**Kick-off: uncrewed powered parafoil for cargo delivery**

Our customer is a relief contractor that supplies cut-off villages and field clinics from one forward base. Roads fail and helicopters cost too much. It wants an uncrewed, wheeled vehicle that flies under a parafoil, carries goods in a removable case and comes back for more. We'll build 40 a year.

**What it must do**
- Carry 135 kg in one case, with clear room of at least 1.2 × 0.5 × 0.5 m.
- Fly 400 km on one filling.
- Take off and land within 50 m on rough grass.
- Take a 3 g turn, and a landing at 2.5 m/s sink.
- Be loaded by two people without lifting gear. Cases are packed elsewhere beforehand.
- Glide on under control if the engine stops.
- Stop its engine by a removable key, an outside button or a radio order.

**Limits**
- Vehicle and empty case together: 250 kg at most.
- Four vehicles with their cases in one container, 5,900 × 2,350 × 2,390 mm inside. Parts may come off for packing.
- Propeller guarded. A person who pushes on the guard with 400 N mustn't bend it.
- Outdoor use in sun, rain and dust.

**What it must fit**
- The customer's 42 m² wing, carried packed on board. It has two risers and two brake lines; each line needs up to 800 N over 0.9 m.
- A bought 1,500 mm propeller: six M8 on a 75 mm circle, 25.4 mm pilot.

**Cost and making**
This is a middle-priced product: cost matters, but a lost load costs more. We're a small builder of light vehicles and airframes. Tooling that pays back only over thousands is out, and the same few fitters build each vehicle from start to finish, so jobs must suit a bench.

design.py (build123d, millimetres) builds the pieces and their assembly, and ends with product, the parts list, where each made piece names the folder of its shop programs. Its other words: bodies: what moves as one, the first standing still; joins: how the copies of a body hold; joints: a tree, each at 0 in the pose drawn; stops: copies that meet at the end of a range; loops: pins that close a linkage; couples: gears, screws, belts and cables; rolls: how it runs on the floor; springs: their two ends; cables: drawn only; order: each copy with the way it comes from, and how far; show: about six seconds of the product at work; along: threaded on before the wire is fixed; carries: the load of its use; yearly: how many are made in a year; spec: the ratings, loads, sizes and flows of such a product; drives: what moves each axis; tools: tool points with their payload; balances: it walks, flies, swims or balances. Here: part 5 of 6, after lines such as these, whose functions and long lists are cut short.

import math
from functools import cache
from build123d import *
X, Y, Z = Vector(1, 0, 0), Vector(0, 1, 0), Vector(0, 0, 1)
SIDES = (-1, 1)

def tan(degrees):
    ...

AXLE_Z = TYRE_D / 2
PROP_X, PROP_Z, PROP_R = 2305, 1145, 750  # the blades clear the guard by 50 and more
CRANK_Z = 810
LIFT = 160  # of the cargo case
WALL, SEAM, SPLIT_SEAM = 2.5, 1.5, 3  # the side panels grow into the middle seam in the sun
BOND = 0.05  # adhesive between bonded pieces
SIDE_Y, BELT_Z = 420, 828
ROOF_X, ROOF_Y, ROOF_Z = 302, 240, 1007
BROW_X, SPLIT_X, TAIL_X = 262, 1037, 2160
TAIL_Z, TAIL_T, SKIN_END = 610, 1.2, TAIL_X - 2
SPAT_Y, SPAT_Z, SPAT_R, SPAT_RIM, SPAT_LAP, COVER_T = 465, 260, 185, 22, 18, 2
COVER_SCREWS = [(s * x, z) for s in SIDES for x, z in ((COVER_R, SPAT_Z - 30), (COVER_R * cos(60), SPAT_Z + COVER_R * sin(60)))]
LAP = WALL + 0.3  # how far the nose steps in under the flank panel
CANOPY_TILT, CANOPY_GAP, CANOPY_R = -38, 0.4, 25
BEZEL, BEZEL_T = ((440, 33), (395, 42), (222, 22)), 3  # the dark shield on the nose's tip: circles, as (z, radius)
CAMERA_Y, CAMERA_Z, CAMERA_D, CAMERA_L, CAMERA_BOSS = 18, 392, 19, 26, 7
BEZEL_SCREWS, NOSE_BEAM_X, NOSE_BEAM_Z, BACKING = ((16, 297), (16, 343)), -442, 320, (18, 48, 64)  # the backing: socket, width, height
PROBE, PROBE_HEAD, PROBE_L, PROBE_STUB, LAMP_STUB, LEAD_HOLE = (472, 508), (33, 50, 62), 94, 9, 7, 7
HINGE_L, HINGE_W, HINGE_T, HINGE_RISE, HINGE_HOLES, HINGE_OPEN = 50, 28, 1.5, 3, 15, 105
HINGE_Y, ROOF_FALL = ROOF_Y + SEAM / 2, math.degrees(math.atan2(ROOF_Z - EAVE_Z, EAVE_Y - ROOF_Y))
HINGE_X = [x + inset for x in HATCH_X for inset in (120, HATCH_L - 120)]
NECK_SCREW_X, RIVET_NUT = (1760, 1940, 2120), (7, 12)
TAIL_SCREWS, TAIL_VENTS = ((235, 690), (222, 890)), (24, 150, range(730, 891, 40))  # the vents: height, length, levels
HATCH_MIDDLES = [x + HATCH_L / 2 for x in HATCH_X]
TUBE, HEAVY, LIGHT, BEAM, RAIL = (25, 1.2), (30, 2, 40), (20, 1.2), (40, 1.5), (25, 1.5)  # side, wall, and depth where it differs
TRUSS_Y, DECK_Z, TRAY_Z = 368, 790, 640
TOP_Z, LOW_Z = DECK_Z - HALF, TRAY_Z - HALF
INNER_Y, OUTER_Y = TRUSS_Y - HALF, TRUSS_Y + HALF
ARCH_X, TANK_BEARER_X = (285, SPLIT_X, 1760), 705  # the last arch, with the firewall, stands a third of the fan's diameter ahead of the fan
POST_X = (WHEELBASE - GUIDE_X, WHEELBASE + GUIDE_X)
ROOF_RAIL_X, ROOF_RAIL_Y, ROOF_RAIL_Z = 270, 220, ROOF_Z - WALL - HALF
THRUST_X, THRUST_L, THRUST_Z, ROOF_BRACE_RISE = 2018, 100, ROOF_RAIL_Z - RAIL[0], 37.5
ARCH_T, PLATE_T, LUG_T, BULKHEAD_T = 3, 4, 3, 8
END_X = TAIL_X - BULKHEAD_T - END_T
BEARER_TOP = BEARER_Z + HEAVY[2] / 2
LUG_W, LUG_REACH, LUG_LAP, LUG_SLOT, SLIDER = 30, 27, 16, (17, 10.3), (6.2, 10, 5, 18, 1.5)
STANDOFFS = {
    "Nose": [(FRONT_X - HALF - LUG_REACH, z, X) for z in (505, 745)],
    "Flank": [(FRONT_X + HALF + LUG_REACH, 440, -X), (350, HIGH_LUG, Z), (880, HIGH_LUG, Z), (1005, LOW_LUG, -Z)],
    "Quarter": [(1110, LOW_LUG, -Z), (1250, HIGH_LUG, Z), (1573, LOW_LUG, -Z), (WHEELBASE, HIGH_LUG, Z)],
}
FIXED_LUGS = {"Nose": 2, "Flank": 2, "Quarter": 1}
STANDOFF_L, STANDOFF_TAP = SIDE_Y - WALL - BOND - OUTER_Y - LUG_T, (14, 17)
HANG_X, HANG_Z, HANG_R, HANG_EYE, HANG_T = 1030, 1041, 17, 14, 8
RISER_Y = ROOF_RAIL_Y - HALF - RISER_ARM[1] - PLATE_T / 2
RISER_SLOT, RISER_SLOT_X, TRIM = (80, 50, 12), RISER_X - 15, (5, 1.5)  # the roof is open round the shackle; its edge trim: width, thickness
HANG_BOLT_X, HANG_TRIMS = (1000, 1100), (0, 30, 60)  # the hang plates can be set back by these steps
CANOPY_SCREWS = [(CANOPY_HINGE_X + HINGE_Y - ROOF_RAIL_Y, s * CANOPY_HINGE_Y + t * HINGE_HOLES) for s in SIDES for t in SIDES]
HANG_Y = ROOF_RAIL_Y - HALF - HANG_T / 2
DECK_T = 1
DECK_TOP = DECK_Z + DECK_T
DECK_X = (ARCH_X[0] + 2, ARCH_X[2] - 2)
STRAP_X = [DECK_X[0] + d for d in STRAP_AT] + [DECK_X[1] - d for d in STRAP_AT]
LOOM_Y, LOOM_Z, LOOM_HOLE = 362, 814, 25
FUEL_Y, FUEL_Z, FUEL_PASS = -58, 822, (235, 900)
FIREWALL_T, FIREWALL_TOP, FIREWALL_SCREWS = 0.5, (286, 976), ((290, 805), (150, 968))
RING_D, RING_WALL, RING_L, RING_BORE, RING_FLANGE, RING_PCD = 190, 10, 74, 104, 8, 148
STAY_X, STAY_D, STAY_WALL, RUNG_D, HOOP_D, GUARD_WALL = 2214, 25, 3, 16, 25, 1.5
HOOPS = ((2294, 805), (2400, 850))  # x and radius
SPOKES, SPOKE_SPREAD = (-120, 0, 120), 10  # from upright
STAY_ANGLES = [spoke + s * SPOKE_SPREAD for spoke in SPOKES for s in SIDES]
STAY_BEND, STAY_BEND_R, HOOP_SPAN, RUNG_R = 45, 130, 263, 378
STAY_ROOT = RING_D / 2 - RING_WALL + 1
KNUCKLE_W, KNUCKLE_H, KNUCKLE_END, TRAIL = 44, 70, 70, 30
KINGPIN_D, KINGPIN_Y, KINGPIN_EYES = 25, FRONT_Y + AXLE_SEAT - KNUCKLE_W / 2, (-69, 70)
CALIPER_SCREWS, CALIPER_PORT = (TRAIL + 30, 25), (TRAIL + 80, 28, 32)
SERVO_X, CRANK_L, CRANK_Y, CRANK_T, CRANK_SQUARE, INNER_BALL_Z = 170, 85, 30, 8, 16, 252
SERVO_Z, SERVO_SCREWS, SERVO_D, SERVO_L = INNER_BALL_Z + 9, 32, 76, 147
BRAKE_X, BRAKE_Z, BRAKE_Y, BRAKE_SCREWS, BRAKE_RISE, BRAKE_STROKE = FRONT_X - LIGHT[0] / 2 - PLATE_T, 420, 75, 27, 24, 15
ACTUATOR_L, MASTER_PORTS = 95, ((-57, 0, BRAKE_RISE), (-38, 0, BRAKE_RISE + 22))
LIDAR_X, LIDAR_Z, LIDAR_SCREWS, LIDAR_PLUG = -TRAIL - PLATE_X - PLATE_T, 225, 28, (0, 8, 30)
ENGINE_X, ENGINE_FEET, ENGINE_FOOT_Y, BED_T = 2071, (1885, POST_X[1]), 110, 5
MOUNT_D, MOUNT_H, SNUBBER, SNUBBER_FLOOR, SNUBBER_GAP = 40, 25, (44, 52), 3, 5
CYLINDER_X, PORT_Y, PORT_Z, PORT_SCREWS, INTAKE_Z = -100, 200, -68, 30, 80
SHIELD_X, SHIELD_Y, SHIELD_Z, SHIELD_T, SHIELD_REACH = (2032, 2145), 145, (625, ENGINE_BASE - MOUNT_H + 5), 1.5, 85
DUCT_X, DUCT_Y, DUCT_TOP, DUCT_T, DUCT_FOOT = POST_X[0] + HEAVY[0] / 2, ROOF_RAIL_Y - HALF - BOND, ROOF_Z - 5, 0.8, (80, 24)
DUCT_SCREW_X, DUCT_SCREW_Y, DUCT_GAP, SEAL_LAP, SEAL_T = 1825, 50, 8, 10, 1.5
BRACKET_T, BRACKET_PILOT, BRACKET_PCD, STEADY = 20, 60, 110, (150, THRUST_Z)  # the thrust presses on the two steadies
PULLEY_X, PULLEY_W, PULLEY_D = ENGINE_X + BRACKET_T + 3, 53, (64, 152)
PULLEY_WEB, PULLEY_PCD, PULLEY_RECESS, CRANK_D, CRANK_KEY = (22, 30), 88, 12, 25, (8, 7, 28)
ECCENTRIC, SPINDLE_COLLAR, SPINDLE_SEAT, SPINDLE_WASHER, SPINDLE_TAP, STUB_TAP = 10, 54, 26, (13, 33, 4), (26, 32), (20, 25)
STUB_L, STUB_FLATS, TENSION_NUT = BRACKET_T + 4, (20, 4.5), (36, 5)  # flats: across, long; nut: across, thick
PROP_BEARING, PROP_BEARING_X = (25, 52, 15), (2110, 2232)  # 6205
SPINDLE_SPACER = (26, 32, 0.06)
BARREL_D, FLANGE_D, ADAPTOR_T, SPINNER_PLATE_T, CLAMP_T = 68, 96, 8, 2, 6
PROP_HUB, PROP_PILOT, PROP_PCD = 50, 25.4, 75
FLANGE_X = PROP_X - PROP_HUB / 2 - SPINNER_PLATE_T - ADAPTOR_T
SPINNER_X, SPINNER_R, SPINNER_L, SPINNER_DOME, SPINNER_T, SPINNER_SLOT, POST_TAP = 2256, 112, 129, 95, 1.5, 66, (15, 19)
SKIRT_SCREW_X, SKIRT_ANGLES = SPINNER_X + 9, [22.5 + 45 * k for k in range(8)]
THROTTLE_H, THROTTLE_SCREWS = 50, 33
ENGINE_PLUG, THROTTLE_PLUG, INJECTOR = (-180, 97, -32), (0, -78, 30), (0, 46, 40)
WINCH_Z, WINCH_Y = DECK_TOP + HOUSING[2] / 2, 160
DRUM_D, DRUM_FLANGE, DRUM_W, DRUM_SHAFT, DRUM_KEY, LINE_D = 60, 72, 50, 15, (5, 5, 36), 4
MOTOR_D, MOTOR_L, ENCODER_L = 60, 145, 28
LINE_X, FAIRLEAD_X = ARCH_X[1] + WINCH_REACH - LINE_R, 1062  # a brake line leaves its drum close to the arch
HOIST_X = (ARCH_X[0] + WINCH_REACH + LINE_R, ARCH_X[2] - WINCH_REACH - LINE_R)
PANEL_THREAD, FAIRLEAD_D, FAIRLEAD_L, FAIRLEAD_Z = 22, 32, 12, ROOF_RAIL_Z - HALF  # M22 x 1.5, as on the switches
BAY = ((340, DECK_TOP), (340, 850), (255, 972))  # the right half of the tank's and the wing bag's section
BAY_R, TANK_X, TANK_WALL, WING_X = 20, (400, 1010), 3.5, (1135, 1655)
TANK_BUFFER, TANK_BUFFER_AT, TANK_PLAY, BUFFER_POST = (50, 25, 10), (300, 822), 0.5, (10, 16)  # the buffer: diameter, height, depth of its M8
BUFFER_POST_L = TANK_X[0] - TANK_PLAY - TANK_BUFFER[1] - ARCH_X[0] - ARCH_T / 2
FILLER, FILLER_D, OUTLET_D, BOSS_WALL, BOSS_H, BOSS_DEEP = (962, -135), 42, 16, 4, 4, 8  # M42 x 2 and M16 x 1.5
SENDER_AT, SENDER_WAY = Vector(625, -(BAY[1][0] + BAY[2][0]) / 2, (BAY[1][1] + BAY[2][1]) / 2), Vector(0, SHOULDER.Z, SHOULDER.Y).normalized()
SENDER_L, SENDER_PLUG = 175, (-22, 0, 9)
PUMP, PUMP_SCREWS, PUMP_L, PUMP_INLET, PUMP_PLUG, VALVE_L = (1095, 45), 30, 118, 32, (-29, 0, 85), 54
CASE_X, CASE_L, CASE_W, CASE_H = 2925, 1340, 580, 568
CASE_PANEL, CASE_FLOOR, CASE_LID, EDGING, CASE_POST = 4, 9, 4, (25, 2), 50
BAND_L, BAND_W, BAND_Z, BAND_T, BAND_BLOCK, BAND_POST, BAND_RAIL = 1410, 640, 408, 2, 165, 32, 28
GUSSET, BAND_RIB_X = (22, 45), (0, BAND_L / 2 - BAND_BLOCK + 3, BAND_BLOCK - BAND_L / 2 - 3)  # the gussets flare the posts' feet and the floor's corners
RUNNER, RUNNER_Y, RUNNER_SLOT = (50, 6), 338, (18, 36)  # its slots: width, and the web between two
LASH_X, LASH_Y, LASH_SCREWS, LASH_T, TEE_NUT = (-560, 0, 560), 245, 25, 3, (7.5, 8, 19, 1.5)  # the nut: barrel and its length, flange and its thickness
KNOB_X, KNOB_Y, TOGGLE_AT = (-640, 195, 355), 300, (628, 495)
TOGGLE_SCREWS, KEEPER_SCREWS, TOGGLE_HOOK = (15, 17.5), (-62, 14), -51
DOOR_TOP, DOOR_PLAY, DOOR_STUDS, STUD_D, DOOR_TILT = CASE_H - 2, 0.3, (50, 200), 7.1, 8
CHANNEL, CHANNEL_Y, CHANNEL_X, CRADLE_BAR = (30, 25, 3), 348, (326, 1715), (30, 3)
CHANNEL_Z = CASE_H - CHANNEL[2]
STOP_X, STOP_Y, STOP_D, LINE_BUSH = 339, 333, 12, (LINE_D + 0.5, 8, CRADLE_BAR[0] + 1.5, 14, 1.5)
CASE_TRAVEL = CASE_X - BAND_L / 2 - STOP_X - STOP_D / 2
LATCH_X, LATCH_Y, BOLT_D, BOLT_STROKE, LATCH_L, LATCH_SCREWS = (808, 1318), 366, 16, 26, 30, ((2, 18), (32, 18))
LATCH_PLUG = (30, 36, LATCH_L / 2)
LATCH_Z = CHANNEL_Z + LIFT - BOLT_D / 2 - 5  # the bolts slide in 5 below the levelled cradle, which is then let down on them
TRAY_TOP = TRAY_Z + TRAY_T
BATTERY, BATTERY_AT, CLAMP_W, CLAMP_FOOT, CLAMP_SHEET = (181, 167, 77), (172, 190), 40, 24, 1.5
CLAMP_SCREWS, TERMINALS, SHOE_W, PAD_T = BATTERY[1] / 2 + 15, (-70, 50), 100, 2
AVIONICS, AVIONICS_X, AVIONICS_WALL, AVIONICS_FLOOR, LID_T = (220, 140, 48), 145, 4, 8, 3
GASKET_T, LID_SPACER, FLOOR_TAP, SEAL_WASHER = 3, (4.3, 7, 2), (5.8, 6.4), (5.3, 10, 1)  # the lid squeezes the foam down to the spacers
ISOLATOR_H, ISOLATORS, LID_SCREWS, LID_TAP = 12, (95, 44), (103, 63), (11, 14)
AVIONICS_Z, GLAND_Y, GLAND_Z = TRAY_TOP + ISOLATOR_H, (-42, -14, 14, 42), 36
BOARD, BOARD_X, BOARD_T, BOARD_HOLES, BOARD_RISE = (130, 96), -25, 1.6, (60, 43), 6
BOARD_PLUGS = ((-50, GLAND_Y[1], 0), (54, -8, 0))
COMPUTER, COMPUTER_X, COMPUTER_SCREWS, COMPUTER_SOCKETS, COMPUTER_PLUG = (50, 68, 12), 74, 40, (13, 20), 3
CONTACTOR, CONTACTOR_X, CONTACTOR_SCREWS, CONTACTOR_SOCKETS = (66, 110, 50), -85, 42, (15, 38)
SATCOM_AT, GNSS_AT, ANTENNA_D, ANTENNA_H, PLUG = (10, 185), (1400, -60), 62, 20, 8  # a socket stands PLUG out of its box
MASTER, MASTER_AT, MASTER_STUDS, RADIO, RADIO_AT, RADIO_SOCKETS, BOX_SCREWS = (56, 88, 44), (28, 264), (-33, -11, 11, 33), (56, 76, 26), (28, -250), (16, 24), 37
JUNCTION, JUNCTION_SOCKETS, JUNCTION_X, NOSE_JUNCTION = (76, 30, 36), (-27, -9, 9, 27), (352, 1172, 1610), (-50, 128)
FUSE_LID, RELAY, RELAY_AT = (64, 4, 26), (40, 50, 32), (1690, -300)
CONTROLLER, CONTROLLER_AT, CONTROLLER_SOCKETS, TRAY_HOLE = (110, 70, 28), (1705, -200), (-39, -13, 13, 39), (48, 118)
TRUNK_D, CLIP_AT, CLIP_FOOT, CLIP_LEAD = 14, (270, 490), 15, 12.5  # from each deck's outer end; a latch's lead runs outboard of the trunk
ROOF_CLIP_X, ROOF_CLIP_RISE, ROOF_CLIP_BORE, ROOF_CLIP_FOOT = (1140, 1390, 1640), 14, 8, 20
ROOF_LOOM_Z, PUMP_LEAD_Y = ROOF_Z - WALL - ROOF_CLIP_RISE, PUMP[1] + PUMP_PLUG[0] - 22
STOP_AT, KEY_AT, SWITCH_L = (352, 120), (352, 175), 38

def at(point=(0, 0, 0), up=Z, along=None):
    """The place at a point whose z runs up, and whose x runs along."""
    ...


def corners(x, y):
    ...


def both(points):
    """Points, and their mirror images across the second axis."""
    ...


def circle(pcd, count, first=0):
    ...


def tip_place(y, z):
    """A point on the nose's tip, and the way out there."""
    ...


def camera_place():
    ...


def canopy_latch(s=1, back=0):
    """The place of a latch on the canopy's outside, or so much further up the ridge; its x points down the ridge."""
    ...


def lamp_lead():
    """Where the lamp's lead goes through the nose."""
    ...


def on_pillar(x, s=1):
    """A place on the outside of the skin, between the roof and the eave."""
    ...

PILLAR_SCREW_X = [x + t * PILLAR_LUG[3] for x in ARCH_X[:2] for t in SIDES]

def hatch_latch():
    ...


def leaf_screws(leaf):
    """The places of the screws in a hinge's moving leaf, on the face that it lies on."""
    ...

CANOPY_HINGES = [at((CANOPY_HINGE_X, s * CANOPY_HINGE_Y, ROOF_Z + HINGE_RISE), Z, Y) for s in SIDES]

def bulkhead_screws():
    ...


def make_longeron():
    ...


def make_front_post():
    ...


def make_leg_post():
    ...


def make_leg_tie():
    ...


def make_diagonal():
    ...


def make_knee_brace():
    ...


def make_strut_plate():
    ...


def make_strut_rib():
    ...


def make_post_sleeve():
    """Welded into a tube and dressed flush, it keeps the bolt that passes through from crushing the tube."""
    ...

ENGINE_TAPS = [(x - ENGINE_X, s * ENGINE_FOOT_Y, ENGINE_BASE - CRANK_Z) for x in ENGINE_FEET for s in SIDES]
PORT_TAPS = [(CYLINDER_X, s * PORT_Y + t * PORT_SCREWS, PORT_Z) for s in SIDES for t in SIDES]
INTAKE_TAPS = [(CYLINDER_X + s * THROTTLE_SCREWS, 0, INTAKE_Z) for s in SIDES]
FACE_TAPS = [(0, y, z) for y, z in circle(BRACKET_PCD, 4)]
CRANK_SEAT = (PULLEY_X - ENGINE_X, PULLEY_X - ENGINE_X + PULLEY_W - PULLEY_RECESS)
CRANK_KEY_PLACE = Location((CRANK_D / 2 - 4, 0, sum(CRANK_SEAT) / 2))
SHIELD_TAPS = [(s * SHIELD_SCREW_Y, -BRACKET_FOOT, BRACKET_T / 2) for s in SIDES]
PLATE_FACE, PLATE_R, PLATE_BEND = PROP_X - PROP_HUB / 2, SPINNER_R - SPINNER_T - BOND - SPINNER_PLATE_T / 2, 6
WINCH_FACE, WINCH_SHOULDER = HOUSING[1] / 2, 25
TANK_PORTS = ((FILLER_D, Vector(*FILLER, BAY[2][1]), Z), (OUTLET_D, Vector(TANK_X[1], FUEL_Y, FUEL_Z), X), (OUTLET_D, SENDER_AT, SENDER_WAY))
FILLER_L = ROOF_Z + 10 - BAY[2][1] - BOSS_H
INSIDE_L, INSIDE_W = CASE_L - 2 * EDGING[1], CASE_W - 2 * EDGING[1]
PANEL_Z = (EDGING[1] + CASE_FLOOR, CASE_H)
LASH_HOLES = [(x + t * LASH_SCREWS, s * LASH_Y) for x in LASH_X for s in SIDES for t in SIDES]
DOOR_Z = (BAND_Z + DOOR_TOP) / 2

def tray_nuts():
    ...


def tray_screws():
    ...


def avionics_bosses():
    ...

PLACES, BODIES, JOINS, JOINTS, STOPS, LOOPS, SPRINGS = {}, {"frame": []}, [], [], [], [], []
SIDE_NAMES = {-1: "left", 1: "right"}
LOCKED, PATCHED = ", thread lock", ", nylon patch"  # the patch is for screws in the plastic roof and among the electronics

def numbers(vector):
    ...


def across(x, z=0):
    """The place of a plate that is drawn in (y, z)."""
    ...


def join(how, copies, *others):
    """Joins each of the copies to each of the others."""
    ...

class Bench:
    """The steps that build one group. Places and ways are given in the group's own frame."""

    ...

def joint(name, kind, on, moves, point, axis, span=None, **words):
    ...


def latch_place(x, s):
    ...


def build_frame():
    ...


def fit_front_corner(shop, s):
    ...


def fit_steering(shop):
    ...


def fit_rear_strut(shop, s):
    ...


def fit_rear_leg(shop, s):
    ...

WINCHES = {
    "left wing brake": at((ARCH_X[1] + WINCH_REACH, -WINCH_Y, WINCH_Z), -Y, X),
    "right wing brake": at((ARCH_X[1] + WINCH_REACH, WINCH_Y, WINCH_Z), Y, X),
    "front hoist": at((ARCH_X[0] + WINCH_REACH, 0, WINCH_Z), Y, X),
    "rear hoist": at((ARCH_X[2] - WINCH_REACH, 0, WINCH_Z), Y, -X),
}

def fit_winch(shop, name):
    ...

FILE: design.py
def build_power_unit():
    """The engine, with its exhaust, mounts and belt drive."""
    unit = Bench("power unit", Location((ENGINE_X, 0, CRANK_Z)))
    crank, top = at(up=X, along=Z), Vector(0, 0, PROP_Z - CRANK_Z)
    unit.unit(("Engine", Location(), "frame"), ("Crankshaft", crank, "crankshaft"))
    unit.put("Engine mount", *[Location(Vector(tap) - Z * MOUNT_H) for tap in ENGINE_TAPS], way=-Z)
    intake = Location((CYLINDER_X, 0, INTAKE_Z))
    throttle = unit.unit(("Throttle body", intake, "frame"), ("Throttle plate", intake, "throttle plate"))
    unit.screws(6, 20, Z, *[Vector(tap) + Z * 8 for tap in INTAKE_TAPS])
    join("clamp", unit.put("Air box", intake), throttle[:1])
    unit.put("Reduction bracket", across(0), travel=70)
    unit.screws(8, 40, X, *[Vector(tap) + X * BRACKET_T for tap in FACE_TAPS])
    unit.put("Engine mount", *[at((-MOUNT_H, y, z - CRANK_Z), X) for y, z in both([STEADY])], way=-X, travel=20)
    unit.put("Snubber", *[at((-MOUNT_H - SNUBBER_FLOOR, y, z - CRANK_Z), X) for y, z in both([STEADY])], way=-X, travel=25)
    unit.put("Heat shield", across(SHIELD_X[0] - ENGINE_X, -CRANK_Z), way=-Z, travel=120)
    unit.screws(5, 12, -Z, *[(x, y, z - SHIELD_T) for y, z, x in SHIELD_TAPS])
    unit.put("Exhaust", Location(), way=-Z, travel=150)
    unit.screws(8, 25, -Z, *[Vector(tap) - Z * 8 for tap in PORT_TAPS])
    unit.put("Spindle", at(top + X * BRACKET_T, X, Y))
    stub = top + Y * ECCENTRIC
    unit.put("Tension nut", at(stub, -X))
    unit.put("Spindle washer", at(stub - X * TENSION_NUT[1], -X))
    unit.screws(12, 20, -X, stub - X * (TENSION_NUT[1] + SPINDLE_WASHER[2]))

    hub = Bench("propeller hub", at((0, 0, PROP_Z), X, Z), "propeller")
    barrel = hub.put("Barrel", Location((0, 0, PROP_BEARING_X[0])))
    # The barrel is warmed to take its bearings.
    join("press", hub.bearing("Prop bearing", PROP_BEARING_X[0], -Z, "frame", "propeller")[1:], barrel)
    hub.put("Spindle spacer", Location((0, 0, PROP_BEARING_X[0] + PROP_BEARING[2] - SPINDLE_SPACER[2] / 2)), travel=160, body="frame")
    join("press", hub.bearing("Prop bearing", PROP_BEARING_X[1], Z, "frame", "propeller")[1:], barrel)
    hub.put("Large pulley", Location((0, 0, PULLEY_X)), way=-Z)
    hub.screws(6, 20, -Z, *[(x, y, PULLEY_X + PULLEY_WEB[0]) for x, y in circle(PULLEY_PCD, 6)])
    unit.take(hub, X, 160)
    end = top + X * (PROP_BEARING_X[1] + PROP_BEARING[2] - ENGINE_X)
    unit.put("Spindle washer", at(end, X))
    unit.screws(12, 25, X, end + X * SPINDLE_WASHER[2])

    unit.put("Crank key", crank * CRANK_KEY_PLACE, way=Z, travel=10, body="crankshaft")
    unit.put("Small pulley", crank * Location((0, 0, CRANK_SEAT[0])), body="crankshaft")
    unit.put("Spindle washer", at(X * CRANK_SEAT[1], X), body="crankshaft")
    unit.screws(12, 25, X, X * (CRANK_SEAT[1] + SPINDLE_WASHER[2]), body="crankshaft")
    unit.put("Belt", crank * Location((0, 0, CRANK_SEAT[0])), way="wound")
    # The blades sweep where the case stands, so they lie level while it passes, and the engine is started only once it is in.
    joint("propeller", "hinge", "frame", "propeller", (PROP_X, 0, PROP_Z), -X, after={"loading": CASE_TRAVEL})
    joint("crankshaft", "hinge", "frame", "crankshaft", (ENGINE_X, 0, CRANK_Z), -X)
    joint("throttle", "hinge", "frame", "throttle plate", unit.point((CYLINDER_X, 0, INTAKE_Z + THROTTLE_H / 2)), Y, [0, 80])
    return unit


def fit_power_unit(shop):
    duct = Bench("air duct")
    sheet = duct.put("Air duct", across(DUCT_X))
    join("glue", duct.put("Duct seal", across(DUCT_X + DUCT_T)), sheet)
    shop.take(duct, Z, 380)
    shop.screws(0, 13, Z, *[(POST_X[0], s * DUCT_SCREW_Y, BEARER_TOP + DUCT_T) for s in SIDES])
    for s in SIDES:
        shop.screws(0, 13, -Y * s, (DUCT_SCREW_X, s * (DUCT_Y - DUCT_T), ROOF_RAIL_Z), aside=[-Z * 30, -Y * s * 190, X * 300])
    shop.take(build_power_unit(), X, 400)
    for x, length, z in zip(ENGINE_FEET, (14, 55), (BEARER_TOP, BEARER_TOP - HEAVY[2])):
        shop.screws(8, length, -Z, *[(x, s * ENGINE_FOOT_Y, z) for s in SIDES])
    shop.screws(8, 35, -X, *[(THRUST_X, y, z) for y, z in both([STEADY])])
    shop.put("Bulkhead", across(TAIL_X - BULKHEAD_T), travel=140)
    shop.screws(6, 12, -X, *[(END_X, y, z) for y, z in bulkhead_screws()])


def build_guard():
    guard = Bench("guard", at((0, 0, PROP_Z), X, Z))
    ring = guard.put("Guard ring", Location((0, 0, TAIL_X)))
    radials = [X.rotate(Axis.Z, angle) for angle in STAY_ANGLES]
    stays = [guard.put("Stay", at(out * STAY_ROOT + Z * STAY_X, out.cross(Z), out), way=out)[0] for out in radials]
    join("weld", stays, ring)
    for k, angle in enumerate(SPOKES):
        out = X.rotate(Axis.Z, angle)
        join("weld", guard.put("Rung", at(out * RUNG_R + Z * STAY_X, out, Z.cross(out))), stays[2 * k:2 * k + 2])
    front = guard.put("Front hoop", Location((0, 0, HOOPS[0][0])))
    spacers = []
    for out in radials:
        start, end = (out * r + Z * x for x, r in HOOPS)
        spacers += guard.put("Hoop spacer", at(start, out.cross(Z), end - start), way=end - start)
    join("weld", stays + spacers, front)
    join("weld", spacers, guard.put("Rear hoop", Location((0, 0, HOOPS[1][0]))))
    return guard


def fit_propeller(shop):
    shop.take(build_guard(), X, 130)
    axis = at((0, 0, PROP_Z), X, Z)

    def round_hub(pcd, x):
        return [(axis * Location((u, v, x))).position for u, v in circle(pcd, 6)]

    shop.screws(8, 16, X, *round_hub(RING_PCD, TAIL_X + RING_FLANGE))
    face = PROP_X + PROP_HUB / 2
    for name, x, up in (("Prop adaptor", FLANGE_X, Z), ("Spinner plate", PLATE_FACE, -Z), ("Propeller", PROP_X, Z)):
        shop.put(name, axis * at((0, 0, x), up), way=X, travel=160, body="propeller")
    clamp = Bench("propeller clamp", axis * Location((0, 0, face)), "propeller")
    clamp.put("Clamp plate", Location())
    clamp.put("Spinner post", Location((0, 0, CLAMP_T)))
    clamp.screws(8, 16, -Z, (0, 0, 0))
    shop.take(clamp, X)
    shop.screws(8, 80, X, *round_hub(PROP_PCD, face + CLAMP_T), body="propeller")
    tip = (SPINNER_X + SPINNER_L, 0, PROP_Z)
    shop.put("Spinner", at(tip, -X, Z), way=X, travel=180, body="propeller")
    shop.screws(8, 12, X, tip, head="Button", body="propeller")
    for angle in SKIRT_ANGLES:
        out = Z.rotate(Axis.X, angle)
        shop.bolts(5, 12, out, SPINNER_T + SPINNER_PLATE_T + 0.15, Vector(SKIRT_SCREW_X, 0, PROP_Z) + out * SPINNER_R, head="Button", body="propeller", nut_aside=[-X * 18, out * 100])


PUMP_PLACE = at((*PUMP, DECK_TOP), Z, Y)


def fit_bays(shop, crosses, tops, arches):
    decks = [shop.put(name, at((x, 0, DECK_Z), Z, X * t), way=Y, travel=800)[0] for name, x, t in zip(("Deck", "Rear deck"), DECK_X, (1, -1))]
    join("glue", decks, tops, crosses[2:3])
    join("glue", decks[:1], [crosses[1], crosses[4]])
    join("glue", decks[1:], crosses[3:4])
    wall = ARCH_X[2] + ARCH_T / 2
    firewall = shop.put("Firewall", across(wall), way=Y, travel=820)
    shop.bolts(5, 12, X, ARCH_T + FIREWALL_T, *[(wall + FIREWALL_T, y, z) for y, z in both(FIREWALL_SCREWS)], head="Button")
    for x, arch in zip(ARCH_X, arches):
        join("snap", shop.put("Grommet", *[at((x - ARCH_T / 2, s * LOOM_Y, LOOM_Z), X) for s in SIDES], way=-X, travel=10), [arch])
    join("snap", shop.put("Thin grommet", at((wall, *FUEL_PASS), X), travel=10), firewall)
    buffers = both([TANK_BUFFER_AT])
    shop.put("Buffer post", *[at((ARCH_X[0] + ARCH_T / 2, y, z), X) for y, z in buffers])
    for x, way, post, screw in ((ARCH_X[0], X, BUFFER_POST_L, 100), (ARCH_X[1], -X, 0, 12)):
        shop.put("Tank buffer", *[at(Vector(x, y, z) + way * (ARCH_T / 2 + post), way) for y, z in buffers])
        shop.screws(8, screw, -way, *[Vector(x, y, z) - way * ARCH_T / 2 for y, z in buffers])
    travels = {name: fit_winch(shop, name) for name in WINCHES}
    for s in SIDES:
        shop.put("Hang plate", at((HANG_X, s * HANG_Y + HANG_T / 2, ROOF_RAIL_Z), -Y), way=Z)
        shop.bolts(8, 45, -Y * s, HANG_T + RAIL[0], *[(x, s * (HANG_Y - HANG_T / 2), ROOF_RAIL_Z) for x in HANG_BOLT_X])
    shop.put("Fairlead", *[Location((FAIRLEAD_X, s * WINCH_Y, FAIRLEAD_Z)) for s in SIDES])
    shop.put("Fairlead nut", *[at((FAIRLEAD_X, s * WINCH_Y, FAIRLEAD_Z - PLATE_T), -Z) for s in SIDES], travel=15)
    # The tank is finished and leak-tested on the bench; with its fittings unscrewed it slides out sideways again.
    cell = Bench("tank")
    tank = cell.put("Tank", Location())
    for d, point, out in TANK_PORTS:
        join("weld", cell.put("Filler boss" if d == FILLER_D else "Tank boss", at(point, out)), tank)
    shop.take(cell, Y, 760)
    for name, (_, point, out), way in zip(("Filler neck", "Fuel valve", "Level sender"), TANK_PORTS, (Z, [X * 70, Z * 250], SENDER_WAY)):
        shop.put(name, at(point + out * BOSS_H, out), way=way, travel=SENDER_L + 10)
    shop.put("Fuel pump", PUMP_PLACE)
    shop.bolts(5, 12, Z, 3 + DECK_T, *[(PUMP[0] + s * PUMP_SCREWS, PUMP[1], DECK_TOP + 3) for s in SIDES])
    bag = shop.put("Wing bag", Location(), way=Y, travel=760)
    straps = shop.put("Strap", *[Location((x, 0, 0)) for x in STRAP_X], way="threaded")
    # Cam buckles, which aren't drawn, pull the straps tight
    join("tie", straps[:2], tank)
    join("tie", straps[2:], bag)
    for s in SIDES:
        boxes = shop.put("Junction box", *[at((x, s * LOOM_Y, DECK_TOP), Z, X * s) for x in JUNCTION_X])
        join("glue", boxes[:1], decks[:1])
        join("glue", boxes[1:], decks[1:])
        clips = [end + t * x for end, t in zip(DECK_X, (1, -1)) for x in CLIP_AT]
        shop.put("Cable clip", *[at((x, s * LOOM_Y, DECK_TOP), Z, X * s) for x in clips])
        shop.screws(0, 13, Z, *[(x, s * (LOOM_Y - CLIP_FOOT), DECK_TOP + 2) for x in clips])
    join("glue", shop.put("Engine controller", at((*CONTROLLER_AT, DECK_TOP), Z, -Y)), decks[1:])
    join("glue", shop.put("Ignition relay", Location((*RELAY_AT, DECK_TOP))), decks[1:])
    for x, end, way in zip(LATCH_X, ("front", "rear"), (-X, X)):
        for s in SIDES:
            name, place = f"{SIDE_NAMES[s]} {end} latch", latch_place(x, s)
            shop.unit(("Latch", place, "frame"), ("Latch bolt", place, name), way=Y * s, travel=70)
            heads = [Vector(x, s * (LATCH_Y + y), LATCH_Z + z) + way * (LATCH_L / 2 + LUG_T) for y, z in LATCH_SCREWS]
            shop.bolts(6, 45, way, LATCH_L + 2 * LUG_T, *heads, aside=[Y * s * 80])
            joint(name, "slide", "frame", name, (x, s * LATCH_Y, LATCH_Z), -Y * s, [0, BOLT_STROKE])
    return travels


def fit_electrics(shop):
    """The tray in the nose is fitted out on the bench."""
    tray, (isolators, clamps, boxes) = Bench("tray"), tray_nuts()
    sheet = tray.put("Tray", Location((0, 0, TRAY_Z)))
    join("press", tray.put("Clinch nut", *[at((x, y, TRAY_Z), -Z) for x, y in isolators + clamps + boxes]), sheet)
    join("snap", tray.put("Tray grommet", *[Location((TRAY_HOLE[0], s * TRAY_HOLE[1], TRAY_Z)) for s in SIDES], travel=10), sheet)
    base, (long, _, high) = AVIONICS_Z, AVIONICS

    def in_case(points, z):
        return [(AVIONICS_X + x, y, base + z) for x, y in points]

    tray.put("Isolator", *[at((x, y, base), -Z) for x, y in isolators], way=Z)
    tray.put("Avionics case", Location((AVIONICS_X, 0, base)))
    tray.put("Sealing washer", *map(Location, in_case(corners(*ISOLATORS), AVIONICS_FLOOR)))
    tray.screws(5, 14, Z, *in_case(corners(*ISOLATORS), AVIONICS_FLOOR + SEAL_WASHER[2]), head="Button")
    for y in GLAND_Y:
        tray.put("Gland", at((AVIONICS_X - long / 2, y, base + GLAND_Z), -X, Z))
    tray.put("Board spacer", *map(Location, in_case(avionics_bosses(), AVIONICS_FLOOR)))
    tray.put("Power board", Location(in_case([(BOARD_X, 0)], AVIONICS_FLOOR + BOARD_RISE)[0]))
    tray.screws(3, 12, Z, *in_case(avionics_bosses(), AVIONICS_FLOOR + BOARD_RISE + BOARD_T), lock=PATCHED)
    tray.put("Flight computer", Location((AVIONICS_X + COMPUTER_X, 0, base + AVIONICS_FLOOR)))
    tray.screws(3, 8, Z, *in_case([(COMPUTER_X, s * COMPUTER_SCREWS) for s in SIDES], AVIONICS_FLOOR + 3), lock=PATCHED)
    tray.put("Avionics gasket", Location((AVIONICS_X, 0, base + high)))
    tray.put("Lid spacer", *map(Location, in_case(corners(*LID_SCREWS), high)))
    tray.put("Avionics lid", Location((AVIONICS_X, 0, base + high + LID_SPACER[2])))
    tray.screws(4, 12, Z, *in_case(corners(*LID_SCREWS), high + LID_SPACER[2] + LID_T))
    batteries = [(BATTERY_AT[0], s * BATTERY_AT[1], TRAY_TOP) for s in SIDES]
    join("glue", tray.put("Battery shoe", *map(Location, batteries)), sheet)
    tray.put("Battery", *[Location(Vector(point) + Z * CLAMP_SHEET) for point in batteries])
    for s, point in zip(SIDES, batteries):
        clamp = Bench(f"{SIDE_NAMES[s]} battery clamp", Location(point))
        strap = clamp.put("Battery clamp", at(along=Y))
        join("glue", clamp.put("Battery pad", Location((0, 0, CLAMP_SHEET + BATTERY[2])), way=-Z, travel=90), strap)
        tray.take(clamp, Z)
    tray.screws(5, 10, Z, *[(x, y, TRAY_TOP + CLAMP_SHEET) for x, y in clamps], head="Button")
    tray.put("Contactor box", Location((CONTACTOR_X, 0, TRAY_TOP)))
    tray.put("Master switch", Location((*MASTER_AT, TRAY_TOP)))
    tray.put("Radio", Location((*RADIO_AT, TRAY_TOP)))
    tray.screws(5, 10, Z, *[(x, y, TRAY_TOP + 3) for x, y in boxes], lock=PATCHED)
    join("glue", tray.put("Satcom antenna", Location((*SATCOM_AT, TRAY_TOP))), sheet)
    for s in SIDES:
        join("glue", tray.put("Junction box", at((NOSE_JUNCTION[0], s * NOSE_JUNCTION[1], TRAY_TOP), Z, X * s)), sheet)
    shop.take(tray, [Z * 170, -X * 600])
    shop.screws(0, 13, Z, *[(x, y, TRAY_TOP) for x, y in tray_screws()])
    shop.put("Lidar", at((LIDAR_X, 0, LIDAR_Z), -X, -Y))
    shop.screws(4, 8, -X, *[(LIDAR_X - 3, s * LIDAR_SCREWS, LIDAR_Z) for s in SIDES])


def fit_panel(shop, kind, s):
    side = SIDE_NAMES[s]
    bench, mirrored = Bench(f"{side} {kind.lower()}"), lambda v: Vector(v.X, s * v.Y, v.Z)
    panel_ = bench.put(f"{kind} {side}", Location())
    name, length = ("Nose standoff", STANDOFF_L - LAP) if kind == "Nose" else ("Standoff", STANDOFF_L)
    join("glue", bench.put(name, *[at((x, s * (OUTER_Y + LUG_T + length), z), -Y * s) for x, z, _ in STANDOFFS[kind]]), panel_)
    if kind == "Nose":
        join("glue", bench.put(f"Lamp {side}", Location(), way=mirrored(lamp_lead()[1])), panel_)
        join("glue", bench.put("Cover nut", *[at((x, s * (SPAT_Y - WALL), z), -Y * s) for x, z in COVER_SCREWS], travel=20), panel_)
        bench.put("Wheel cover", at((0, s * SPAT_Y, 0), Y * s, -X * s))
        bench.screws(4, 10, Y * s, *[(x, s * (SPAT_Y + COVER_T), z) for x, z in COVER_SCREWS], head="Button", lock=PATCHED)
    if kind == "Flank":
        join("glue", bench.put(f"Probe {side}", Location((PROBE[0], s * SIDE_Y, PROBE[1])), way=Y * s), panel_)
    shop.take(bench, Y * s, 480)
    lugs, (_, _, long, _, rim) = [Vector(x, s * OUTER_Y, z) for x, z, _ in STANDOFFS[kind]], SLIDER
    fixed, sliding = lugs[:FIXED_LUGS[kind]], lugs[FIXED_LUGS[kind]:]
    if sliding:
        shop.put("Slider", *[at(point + Y * s * (LUG_T + rim - long), Y * s) for point in sliding], way=-Y * s, travel=40)
    heads = fixed + [point + Y * s * (LUG_T - long) for point in sliding]
    shop.put(f"Cap screw M6x14{LOCKED}", *[at(point, -Y * s) for point in heads], travel=40)
    return panel_


def fit_cam_latch(bench, cover, name, place, hand=-1, aside=()):
    """Goes through a cover from the inside, and is drawn shut."""
    out = Plane(place).z_dir
    pair = bench.unit(("Cam latch", place, cover), ("Cam latch rotor", place, name), way=[-out * 60, *aside])
    bench.put("Cam latch ring", place, body=cover)
    return dict(name=name, kind="hinge", on=cover, moves=name, point=place.position, axis=out * hand, span=[0, 90], holds_by=pair)


def fit_hinges(shop, lid, name, places, tilt, catches, first=()):
    """Screws two hinges to a hatch or the canopy, and hangs it on the roof."""
    hinges = []
    for place in places:
        leaf = place * Rotation(-tilt, 0, 0)
        hinges.append(lid.unit(("Hinge base", place, "frame"), ("Hinge leaf", leaf, name)))
        lid.put("Nut plate", leaf * at((0, HINGE_Y - ROOF_RAIL_Y, -HINGE_RISE - WALL - BOND), -Z, Y), travel=20)
        heads = [(screw * Location((0, 0, HINGE_T))).position for screw in leaf_screws(leaf)]
        lid.screws(4, 10, Plane(leaf).z_dir, *heads, head="Button", lock=PATCHED)
    shop.take(lid, [*first, Plane(places[0]).y_dir * 130 + Z * 260])
    joint(name, "hinge", "frame", name, places[0].position, Plane(places[0]).x_dir, [0, round(HINGE_OPEN + tilt, 1)], holds_by=hinges[0], after=dict.fromkeys(catches, 90))
    STOPS.append({"joint": name, "at": round(HINGE_OPEN + tilt, 1), "between": hinges[0]})


def fit_skin(shop, rails, nose_beam):
    join("glue", shop.put("Nose backing", Location(), way=-X), nose_beam)
    noses = [fit_panel(shop, "Nose", s)[0] for s in SIDES]
    for kind in ("Flank", "Quarter"):
        for s in SIDES:
            fit_panel(shop, kind, s)
    for s in SIDES:
        places = [on_pillar(x, s) for x in PILLAR_SCREW_X]
        shop.screws(4, 10, Plane(places[0]).z_dir, *[place.position for place in places], head="Button", lock=PATCHED)
    face, point = Bench("bezel"), camera_place()[0]
    bezel = face.put("Bezel", Location())
    join("glue", face.put("Camera", *[at((point.X - CAMERA_BOSS, s * point.Y, point.Z), -X) for s in SIDES]), bezel)
    shop.take(face, -X, 60)
    for s in SIDES:
        for point, out in ([Vector(v.X, s * v.Y, v.Z) for v in tip_place(*screw)] for screw in BEZEL_SCREWS):
            shop.screws(0, 16, out, point + out * BEZEL_T)
    for s, rail in zip(SIDES, rails):
        join("crimp", shop.put("Rivet nut", *[Location((x, s * ROOF_RAIL_Y, ROOF_Z - WALL)) for x in NECK_SCREW_X]), [rail])
    shop.put("Neck", Location(), travel=280)
    shop.screws(5, 14, Z, *[(x, s * ROOF_RAIL_Y, ROOF_Z) for x in NECK_SCREW_X for s in SIDES], head="Button", lock=PATCHED)
    shop.put("Tail cover", across(TAIL_X), travel=140)
    shop.screws(5, 10, X, *[(TAIL_X + TAIL_T, y, z) for y, z in both(TAIL_SCREWS)], head="Button")

    top = Bench("roof")
    roof = top.put("Roof", at((0, 0, ROOF_Z - WALL), Z, -Y))
    for name, (x, y) in (("Stop button", STOP_AT), ("Key switch", KEY_AT)):
        top.put(name, Location((x, y, ROOF_Z)))
        top.put("Ring nut", at((x, y, ROOF_Z - WALL), -Z))
    join("glue", top.put("Slot trim", *[Location((RISER_SLOT_X, s * RISER_Y, ROOF_Z)) for s in SIDES]), roof)
    join("glue", top.put("GNSS antenna", Location((*GNSS_AT, ROOF_Z - WALL - ANTENNA_H)), way=-Z), roof)
    clips = [(x, y) for x in ROOF_CLIP_X for y in (PUMP[1], PUMP_LEAD_Y)] + [(ROOF_CLIP_X[-1], GNSS_AT[1])]
    # The clips are bonded with methacrylate adhesive, and snapped shut through the wing's hatches.
    join("glue", top.put("Roof clip", *[at((x, y, ROOF_Z - WALL), -Z) for x, y in clips]), roof)
    shop.take(top, Z, 100)
    shop.put("Filler cap", Location((*FILLER, BAY[2][1] + BOSS_H + FILLER_L)))

    for k, middle in enumerate(HATCH_MIDDLES):
        for s in SIDES:
            name, xs = f"{SIDE_NAMES[s]} {('tank', 'wing')[k]} hatch", HINGE_X[2 * k:2 * k + 2]
            post = shop.put("Keeper post", at((middle, s * OUTER_Y, TOP_Z), Y * s))
            shop.put(f"Cap screw M5x10{LOCKED}", at((middle, s * (OUTER_Y - TUBE[1]), TOP_Z), -Y * s), travel=40)
            lid = Bench(name, body=name)
            hatch = lid.put("Hatch", at((middle, 0, 0), Z, X * s))
            latch = fit_cam_latch(lid, name, f"{name} catch", at((middle, 0, 0), Z, X * s) * hatch_latch())
            fit_hinges(shop, lid, name, [at((x, s * HINGE_Y, ROOF_Z + HINGE_RISE), Z, X * s) for x in xs], ROOF_FALL, [latch["name"]], [Z * 25])
            joint(**latch)
            shop.screws(0, 13, Z, *[(x + t * HINGE_HOLES, s * ROOF_RAIL_Y, ROOF_Z + HINGE_T) for x in xs for t in SIDES])
            STOPS.append({"joint": name, "at": 0, "between": hatch + post})
    lid = Bench("canopy", body="canopy")
    canopy = lid.put("Canopy", Rotation(0, CANOPY_TILT, 0))
    catches = [f"{SIDE_NAMES[s]} canopy catch" for s in SIDES]
    fit_hinges(shop, lid, "canopy", CANOPY_HINGES, 0, catches)
    shop.screws(0, 13, Z, *[(x, y, ROOF_Z + HINGE_T) for x, y in CANOPY_SCREWS])
    for s, name in zip(SIDES, catches):
        joint(**fit_cam_latch(shop, "canopy", name, canopy_latch(s), s, [-Z * 550]))
    STOPS.append({"joint": "canopy", "at": 0, "between": canopy + noses[:1]})


def build_cradle():
    cradle, middle = Bench("cradle", body="cradle"), CHANNEL_Z + CHANNEL[0] / 2
    channels = cradle.put("Cradle channel", *[at((CHANNEL_X[0], s * CHANNEL_Y, middle), Z * s) for s in SIDES])
    bars = [at((x, -CHANNEL_Y, CHANNEL_Z + CHANNEL[0] + CRADLE_BAR[0] / 2), Y, Z) for x in HOIST_X]
    bars = cradle.put("Cradle bar", *bars, way=Z)
    join("weld", bars, channels)
    for s, channel in zip(SIDES, channels):
        join("glue", cradle.put("Channel mouth", at((CHANNEL_X[1], s * CHANNEL_Y, middle), Z * s), way=X), [channel])
    for x, bar in zip(HOIST_X, bars):
        join("glue", cradle.put("Line bush", Location((x, 0, CHANNEL_Z + CHANNEL[0])), way=-Z), [bar])
    stops = cradle.put("Stop spacer", *[Location((STOP_X, s * STOP_Y, CASE_H)) for s in SIDES], way=-X)
    cradle.bolts(6, 40, Z, CHANNEL[0], *[(STOP_X, s * STOP_Y, CHANNEL_Z + CHANNEL[0]) for s in SIDES])
    return cradle, stops

def fit_door(case, t):
    """An end of the case: its foot hooks in behind the floor's edging, its head swings shut, and two toggle latches draw it tight."""
    door, inside = Bench(f"{'front' if t < 0 else 'rear'} door", case.frame, "case"), t * (INSIDE_L / 2 - CASE_PANEL)
    toggles = [at((t * TOGGLE_AT[0], s * BAND_W / 2, TOGGLE_AT[1]), Y * s, -X * t) for s in SIDES]

    def fit(bench, name, place, screws):
        bench.put(name, place)
        bench.screws(0, 13, Plane(place).z_dir, *[(place * Location((screws[0], s * screws[1], 2))).position for s in SIDES])

    band = door.put("End band", at((t * BAND_L / 2, 0, DOOR_Z), -X * t, Z))
    studs = [(y, DOOR_Z + z) for z, y in corners(*DOOR_STUDS)]
    join("press", door.put("Door stud", *[at((t * BAND_L / 2, y, z), -X * t) for y, z in studs], way=X * t), band)
    for place in toggles:
        fit(door, "Toggle keeper", place, KEEPER_SCREWS)
    door.put("Case end", at((inside, 0, (PANEL_Z[0] + DOOR_TOP) / 2), X * t, Y * t), way=-X * t)
    door.screws(5, 12, -X * t, *[(inside, y, z) for y, z in studs], head="Button")
    case.take(door, [Z * 30, X * t * 100])
    case.steps[-1]["turn"] = {"at": case.point((t * INSIDE_L / 2, 0, EDGING[0])), "axis": [0, t, 0], "angle": DOOR_TILT}
    for place in toggles:
        fit(case, "Toggle latch", place, TOGGLE_SCREWS)


def build_case():
    case, (x, y) = Bench("case", Location((CASE_X, 0, 0)), "case"), (CASE_L / 2, CASE_W / 2)
    (leg, wall), band_z, panel_z = EDGING, (BAND_Z + CASE_H) / 2, sum(PANEL_Z) / 2
    longs = case.put("Long edging", *[at((-s * x, s * y, 0), X * s, Z) for s in SIDES])
    shorts = [case.put("Short edging", at((s * x, s * y, 0), -Y * s, Z), way=X * s)[0] for s in SIDES]
    join("weld", shorts, longs)
    uprights = {}
    for a, b in corners(1, 1):
        uprights[a, b] = case.put("Corner edging", at((a * x, b * y, leg), Z, -X * a if a == b else -Y * b))[0]
        join("weld", [uprights[a, b]], [longs[b > 0], shorts[a > 0]])
        gusset = at((a * (x - leg), b * (y - wall / 2) - a * wall / 2, leg), Y * a, -X * a)
        join("weld", case.put("Case gusset", gusset, way=Y * b), [uprights[a, b], longs[b > 0]])
    posts = case.put("Case post", *[at((0, s * (y - wall), (leg + CASE_H) / 2), Y * s) for s in SIDES], way=Z)
    bands, runners = [], []
    for s, post, long in zip(SIDES, posts, longs):
        join("weld", [post], [long])
        band = Bench(f"{SIDE_NAMES[s]} side band", case.frame * at((0, s * BAND_W / 2, band_z), -Y * s, Z), "case")
        bands += band.put("Side band", Location())
        join("weld", band.put("Band rib", *[at((0, u + BAND_T / 2, BAND_T), -Y, X) for u in BAND_RIB_X], way=Z), bands[-1:])
        case.take(band, Y * s, 60)
        join("weld", bands[-1:], [post, uprights[-1, s], uprights[1, s]])
        runners += case.put("Runner", at((0, s * (RUNNER_Y - RUNNER[0] / 2), CASE_H + RUNNER[1] * (s < 0)), Z * s), way=Z)
        join("weld", runners[-1:], bands[-1:])
    base = Bench("case floor", case.frame * Location((0, 0, wall)), "case")
    floor = base.put("Case floor", Location())
    join("press", base.put("Tee nut", *map(Location, LASH_HOLES), way=-Z, travel=15), floor)
    base.put("Lashing ring", *[at((u, s * LASH_Y, CASE_FLOOR), Z, X * s) for u in LASH_X for s in SIDES])
    base.screws(6, 12, Z, *[(u, v, CASE_FLOOR + LASH_T) for u, v in LASH_HOLES], head="Button")
    case.take(base, Z, CASE_H + 10)
    join("glue", floor, longs, shorts)
    for s, post, long in zip(SIDES, posts, longs):
        side = case.put("Case side", at((0, s * (INSIDE_W / 2 - CASE_PANEL), panel_z), Y * s), way=Z, travel=CASE_H)
        join("glue", side, [post, long, uprights[-1, s], uprights[1, s]])
    for t in SIDES:
        fit_door(case, t)
    top = CASE_H + RUNNER[1]
    case.put("Case lid", Location((0, 0, top)))
    case.put("Lid knob", *[Location((u, s * KNOB_Y, top + CASE_LID)) for u in KNOB_X for s in SIDES])
    return case, runners


def build_vehicle():
    shop = Bench("vehicle")
    frame, crosses, tops, arches, rails, nose_beam = build_frame()
    shop.take(frame, Z)
    wheels = [fit_front_corner(shop, s) for s in SIDES]
    fit_steering(shop)
    for s in SIDES:
        fit_rear_strut(shop, s)
    travels = fit_bays(shop, crosses, tops, arches)
    fit_power_unit(shop)
    fit_electrics(shop)
    fit_skin(shop, rails, nose_beam)
    wheels += [fit_rear_leg(shop, s) for s in SIDES]
    fit_propeller(shop)
    (cradle, stops), (case, runners) = build_cradle(), build_case()
    shop.take(cradle, -Z, 500)
    shop.take(case, X, 400)
    # Its range ends with the case on the ground; the drums hold 100 more line, for a vehicle that stands higher.
    joint("cargo lift", "cord", "frame", "cradle", (HOIST_X[0], 0, WINCH_Z), -Z, [-LIFT, 0], after={"loading": CASE_TRAVEL})
    STOPS.append({"joint": "cargo lift", "at": -LIFT, "between": ["Cradle channel-1", "Cradle stop-1"]})
    joint("loading", "slide", "cradle", "case", (CASE_X, 0, CASE_H), -X, [0, CASE_TRAVEL], loose=True)
    STOPS.append({"joint": "loading", "at": CASE_TRAVEL, "between": [runners[0], stops[0]]})
    return shop.steps, wheels, travels


ORDER, WHEELS, TRAVELS = build_vehicle()


def placed(name, piece):
    return [place * piece for place in PLACES[name]]


# ---------------------------------------------------------------- cables, hoses and lines
def cable(d, *points, bodies=(), finish="black rubber"):
    """Runs through corner points, bent round each at 3.2 diameters. The last points lie on the bodies named, the others on the frame."""
    points = [Vector(point) for point in points]
    ways = [(b - a).normalized() for a, b in zip(points, points[1:])]
    owners = ["frame"] * (len(points) - len(bodies)) + list(bodies)
    through = [(owners[0], points[0], ways[0])]
    for owner, point, before, after in zip(owners[1:], points[1:], ways, ways[1:]):
        back = 3.2 * d * tan(before.get_angle(after) / 2)
        through += [(owner, point - before * back, before), (owner, point + after * back, after)]
    through.append((owners[-1], points[-1], ways[-1]))
    return {"d": d, "finish": finish, "through": [[owner, numbers(point), numbers(way)] for owner, point, way in through]}


def rising(point, z):
    """A socket that looks up or down, and the corner of its lead at this height."""
    return Vector(point), Vector(*tuple(point)[:2], z)


def junction(k, s):
    """A junction box, counted from the nose: the mouths of its front and rear socket, and of the four on top."""
    base = Vector(JUNCTION_X[k - 1], s * LOOM_Y, DECK_TOP) if k else Vector(NOSE_JUNCTION[0], s * NOSE_JUNCTION[1], TRAY_TOP)
    ends = [base + (t * (JUNCTION[0] / 2 + PLUG), 0, LOOM_Z - DECK_TOP) for t in SIDES]
    return *ends, [base + (x, 0, JUNCTION[2] + PLUG) for x in JUNCTION_SOCKETS]


def contactor(i, j):
    return Vector(CONTACTOR_X + i * CONTACTOR_SOCKETS[0], j * CONTACTOR_SOCKETS[1], TRAY_TOP + CONTACTOR[2] + PLUG)


def controller(k):
    return Vector(CONTROLLER_AT[0], CONTROLLER_AT[1] - CONTROLLER_SOCKETS[k], DECK_TOP + CONTROLLER[2] + PLUG)


def terminal(s, t):
    return Vector(BATTERY_AT[0] + TERMINALS[0], s * BATTERY_AT[1] + t * TERMINALS[1], TRAY_TOP + CLAMP_SHEET + BATTERY[2] + PLUG)


def winch_plug(name, motor):
    return (WINCHES[name] * Location((0, 0, WINCH_FACE + MOTOR_L if motor else -WINCH_FACE - ENCODER_L))).position


def on_box(place, size, x, y):
    """The mouth of a socket on top of a box on the tray."""
    return Vector(place[0] + x, place[1] + y, TRAY_TOP + size[2] + PLUG)


def radio(i, j):
    return on_box(RADIO_AT, RADIO, i * RADIO_SOCKETS[0], j * RADIO_SOCKETS[1])


def master(k):
    return on_box(MASTER_AT, MASTER, MASTER[0] / 2 - 10, MASTER_STUDS[k])


def avionics_cables():
    z, board = AVIONICS_Z + GLAND_Z, Vector(AVIONICS_X + BOARD_X, 0, AVIONICS_Z + AVIONICS_FLOOR + BOARD_RISE + BOARD_T)

    def socket(i, j):
        return rising((AVIONICS_X + COMPUTER_X + i * COMPUTER_SOCKETS[0], j * COMPUTER_SOCKETS[1], AVIONICS_Z + AVIONICS_FLOOR + COMPUTER[2] + COMPUTER_PLUG), z)[::-1]

    def to_computer(k, x, i, j):
        return (x, GLAND_Y[k], z), (190, GLAND_Y[k], z), *socket(i, j)

    satcom = Vector(SATCOM_AT[0], SATCOM_AT[1] - ANTENNA_D / 2, TRAY_TOP + 6)
    return [
        cable(4, *rising(radio(1, 1), 700), (10, -150, 700), *to_computer(0, -10, 1, -1)),
        cable(4, satcom, satcom - Y * 70, *to_computer(3, -15, 1, 1)),
        cable(6, *rising(contactor(1, 0), 722), (-30, -7, 722), (-12, GLAND_Y[1], z), *rising(board + BOARD_PLUGS[0], z)[::-1]),
        cable(4, *rising(contactor(-1, 0), 740), (-25, GLAND_Y[2], 740), (-8, GLAND_Y[2], z), (170, GLAND_Y[2], z), *socket(-1, 1)),
        cable(2.5, *rising(board + BOARD_PLUGS[1], z), *socket(-1, -1)),
    ]


def battery_cables():
    """Plus and minus run side by side, so that their fields cancel."""
    red = {"finish": "red rubber"}
    return [
        cable(8, *rising(terminal(-1, 1), 756), *rising(terminal(1, -1), 756)[::-1], **red),
        cable(8, *rising(terminal(1, 1), 756), *rising(master(3), 756)[::-1], **red),
        cable(8, *rising(terminal(-1, -1), 766), (terminal(1, 1).X, 190, 766), *rising(master(2), 766)[::-1]),
        cable(8, *rising(master(1), 752), (-60, 190, 752), *rising(contactor(-1, 1), 764)[::-1], **red),
        cable(8, *rising(master(0), 752), (-50, 182, 754), (-88, 38, 768), *rising(contactor(-1, -1), 764)[::-1]),
    ]


def nose_cables(s):
    front, rear, top = junction(0, s)
    hole = Vector(TRAY_HOLE[0], s * TRAY_HOLE[1], 0)
    (lens, look), (lamp, out) = ([Vector(v.X, s * v.Y, v.Z) for v in place] for place in (camera_place(), lamp_lead()))
    through_tray = (*rising(top[3], 710), hole + Z * 710, hole + Z * 560)
    servo = Vector(SERVO_X, 0, SERVO_Z + SERVO_L)
    actuator = Vector(BRAKE_X - BRAKE_RISE, BRAKE_Y + ACTUATOR_L, BRAKE_Z)
    lidar = Vector(LIDAR_X - LIDAR_PLUG[2] - PLUG, 0, LIDAR_Z + LIDAR_PLUG[1])
    to_camera = (-165, -112 + s * 12, 640), (-290, s * 30, 500), lens - look * (CAMERA_L + 20), lens - look * (CAMERA_L - CAMERA_BOSS)
    cables = [
        cable(TRUNK_D, *rising(contactor(1, s), 746), *rising(top[0], 746)[::-1]),
        cable(TRUNK_D, rear, rear + X * 44, (58, s * 235, 795), (215, s * LOOM_Y, LOOM_Z), junction(1, s)[0]),
        cable(4, *rising(radio(-1, s), 700), (-110, -185 + s * 12, 690), *to_camera),
        cable(4, *rising(top[2], 712), (top[2].X, s * 160, 712), (-150, s * 165, 655), lamp - out * 35, lamp - out * LAMP_STUB),
    ]
    if s > 0:
        return cables + [cable(6, *through_tray, (actuator.X, 215, 500), actuator + Y * 45, actuator)]
    return cables + [
        cable(6, *through_tray, (70, -40, 520), *rising(servo, 490)[::-1]),
        cable(4, front, (-118, front.Y, front.Z), (-156, -88, front.Z), (-155, -40, 560), (lidar.X - 40, -30, lidar.Z + 50), lidar - X * 40, lidar),
        cable(4, *rising(top[1], 724), (top[1].X, -160, 724), (75, -225, 724), *rising(radio(1, -1), 724)[::-1]),
    ]


def bay_cables(s):
    first, second, third = (junction(k, s) for k in (1, 2, 3))
    brake, probe = f"{SIDE_NAMES[s]} wing brake", Vector(PROBE[0], s * (SIDE_Y - PROBE_STUB), PROBE[1])
    hoist, motor, encoder = winch_plug("front hoist", s > 0), winch_plug(brake, True), winch_plug(brake, False)
    cables = [
        cable(TRUNK_D, first[1], second[0]),
        cable(TRUNK_D, second[1], third[0]),
        cable(7 if s > 0 else 4, *rising(first[2][0], 876), (hoist.X, s * 290, 876), (hoist.X, s * 240, hoist.Z), hoist),
        cable(4, *rising(first[2][2], 850), (first[2][2].X, s * 391, 850), (probe.X - 40, s * 391, 720), probe - Y * s * 20, probe),
        cable(7, *rising(second[2][0], 878), *rising(motor + Y * s * 24, 878)[::-1], motor),
        cable(4, *rising(second[2][1], 892), (1115, s * 345, 892), *rising(encoder - Y * s * 15, 892)[::-1], encoder),
    ]
    for x, box in zip(LATCH_X, (first, second)):
        start, plug, y = box[2][3], (latch_place(x, s) * Location(LATCH_PLUG)).position, s * (LOOM_Y + CLIP_LEAD)
        cables.append(cable(4, *rising(start, 852), (start.X + 22, y, 852), (start.X + 50, y, LOOM_Z), (x - 13, y, LOOM_Z), *rising(plug, 800)[::-1]))
    return cables


def engine_cables():
    plugs = [Vector(ENGINE_X + ENGINE_PLUG[0], s * ENGINE_PLUG[1], CRANK_Z + ENGINE_PLUG[2]) for s in SIDES]
    throttle = Vector(ENGINE_X + CYLINDER_X, 0, CRANK_Z + INTAKE_Z) + THROTTLE_PLUG
    pump, key, stop = (PUMP_PLACE * Location(PUMP_PLUG)).position, *(Vector(*point, ROOF_Z - SWITCH_L) for point in (KEY_AT, STOP_AT))
    gnss, sender = Vector(*GNSS_AT, ROOF_LOOM_Z) + X * ANTENNA_D / 2, (at(SENDER_AT + SENDER_WAY * BOSS_H, SENDER_WAY) * Location(SENDER_PLUG)).position
    left, relay = junction(3, -1)[2], Vector(*RELAY_AT, DECK_TOP)
    motor, encoder, supply = winch_plug("rear hoist", True), winch_plug("rear hoist", False), junction(3, -1)[1]
    return [
        cable(TRUNK_D, junction(3, 1)[1], (plugs[1].X, LOOM_Y, LOOM_Z), plugs[1] + Y * 165, plugs[1]),
        cable(6, supply, (relay.X, supply.Y, LOOM_Z), (relay.X, relay.Y - RELAY[1] / 2 - PLUG, LOOM_Z)),
        cable(6, *rising(relay + Z * (RELAY[2] + PLUG), 852), *rising(controller(3), 852)[::-1]),
        cable(7, *rising(controller(2), 866), *rising((1705, 4 - LOOM_Y, LOOM_Z), 866)[::-1], (plugs[0].X, 4 - LOOM_Y, LOOM_Z), plugs[0] - Y * 165, plugs[0]),
        cable(5, *rising(controller(1), 882), *rising((1725, -4 - LOOM_Y, LOOM_Z), 882)[::-1], (1870, -4 - LOOM_Y, LOOM_Z), (1900, -250, 925), throttle - Y * 60, throttle),
        cable(4, *rising(left[3], 896), (1670, -330, 896), (1675, -140, 896), (encoder.X, -130, 850), encoder - Y * 40, encoder),
        cable(4, gnss, (1675, gnss.Y, gnss.Z), (1675, -150, 925), (1665, -320, 915), *rising(left[2], 906)[::-1]),
        cable(4, *rising(junction(1, -1)[2][1], 890), (400, sender.Y, sender.Z), sender),
        cable(7, *rising(junction(3, 1)[2][3], 875), (motor.X, LOOM_Y, 875), (motor.X, 290, 875), motor + Y * 60, motor),
        cable(4, *rising(controller(0), 905), *rising((1700, PUMP_LEAD_Y, 905), ROOF_LOOM_Z), *rising((pump.X, PUMP_LEAD_Y, pump.Z), ROOF_LOOM_Z)[::-1], pump),
        cable(4, *rising(junction(1, 1)[2][1], 893), (350, 300, 900), *rising(key + Y * 5, 935)[::-1]),
        cable(4, *rising(key - Y * 5, 948), *rising(stop, 948)[::-1]),
    ]


def hoses():
    """The hose from the tank turns a corner on its way to the pump, so that it gives when the tank presses on its buffers."""
    injector = Vector(ENGINE_X + CYLINDER_X, 0, CRANK_Z + INTAKE_Z) + INJECTOR
    master = at((BRAKE_X, -BRAKE_Y, BRAKE_Z), -X, Y)
    left_port, right_port = ((master * Location(port)).position for port in MASTER_PORTS)
    runs = [
        cable(8, (TANK_X[1] + BOSS_H + VALVE_L, FUEL_Y, FUEL_Z), (PUMP[0], FUEL_Y, FUEL_Z), (PUMP[0], PUMP[1] - PUMP_INLET, FUEL_Z)),
        cable(7, *rising((*PUMP, DECK_TOP + PUMP_L), ROOF_LOOM_Z), (1670, PUMP[1], ROOF_LOOM_Z), (1715, *FUEL_PASS), (1885, *FUEL_PASS), (1915, 120, 925), injector + Y * 44, injector),
    ]
    for s, start in zip(SIDES, ([left_port, left_port - Y * 50], [right_port, right_port - X * 25, (right_port.X - 25, 180, BRAKE_Z)])):
        banjo = Vector(CALIPER_PORT[0] - TRAIL, s * (KINGPIN_Y + CALIPER_PORT[1]), AXLE_Z + CALIPER_PORT[2])
        runs.append(cable(6, *start, (130, s * 200, 400), *rising(banjo, 250)[::-1], bodies=[f"{SIDE_NAMES[s]} knuckle"] * 2))
    return runs


def lines():
    """Braided polyethylene: two carry the cradle, and two are clipped to the hang plates until the wing is laid out."""
    cords = [cable(LINE_D, (x, 0, WINCH_Z), (x, 0, CHANNEL_Z + CHANNEL[0]), bodies=["cradle"], finish="grey cloth") for x in HOIST_X]
    eyes = [Vector(HANG_X, s * HANG_Y, HANG_Z) for s in SIDES]
    return cords + [cable(LINE_D, (LINE_X, s * WINCH_Y, WINCH_Z), (FAIRLEAD_X, s * WINCH_Y, ROOF_Z - 70), (FAIRLEAD_X, s * WINCH_Y, ROOF_Z + 18), eye - Y * s * 25, eye + Y * s * HANG_T, finish="grey cloth") for s, eye in zip(SIDES, eyes)]


if __name__ == "__main__":
    assembly = Compound(children=[
        *placed("Longeron", make_longeron()),  # Longeron
        *placed("Front post", make_front_post()),  # Front post
        *placed("Leg post", make_leg_post()),  # Leg post
        *placed("Diagonal", make_diagonal()),  # Diagonal
        *placed("Knee brace", make_knee_brace()),  # Knee brace
        *placed("Leg tie", make_leg_tie()),  # Leg tie
        *placed("Strut plate", make_strut_plate()),  # Strut plate
        *placed("Strut rib", make_strut_rib()),  # Strut rib
        *placed("Post sleeve", make_post_sleeve()),  # Post sleeve
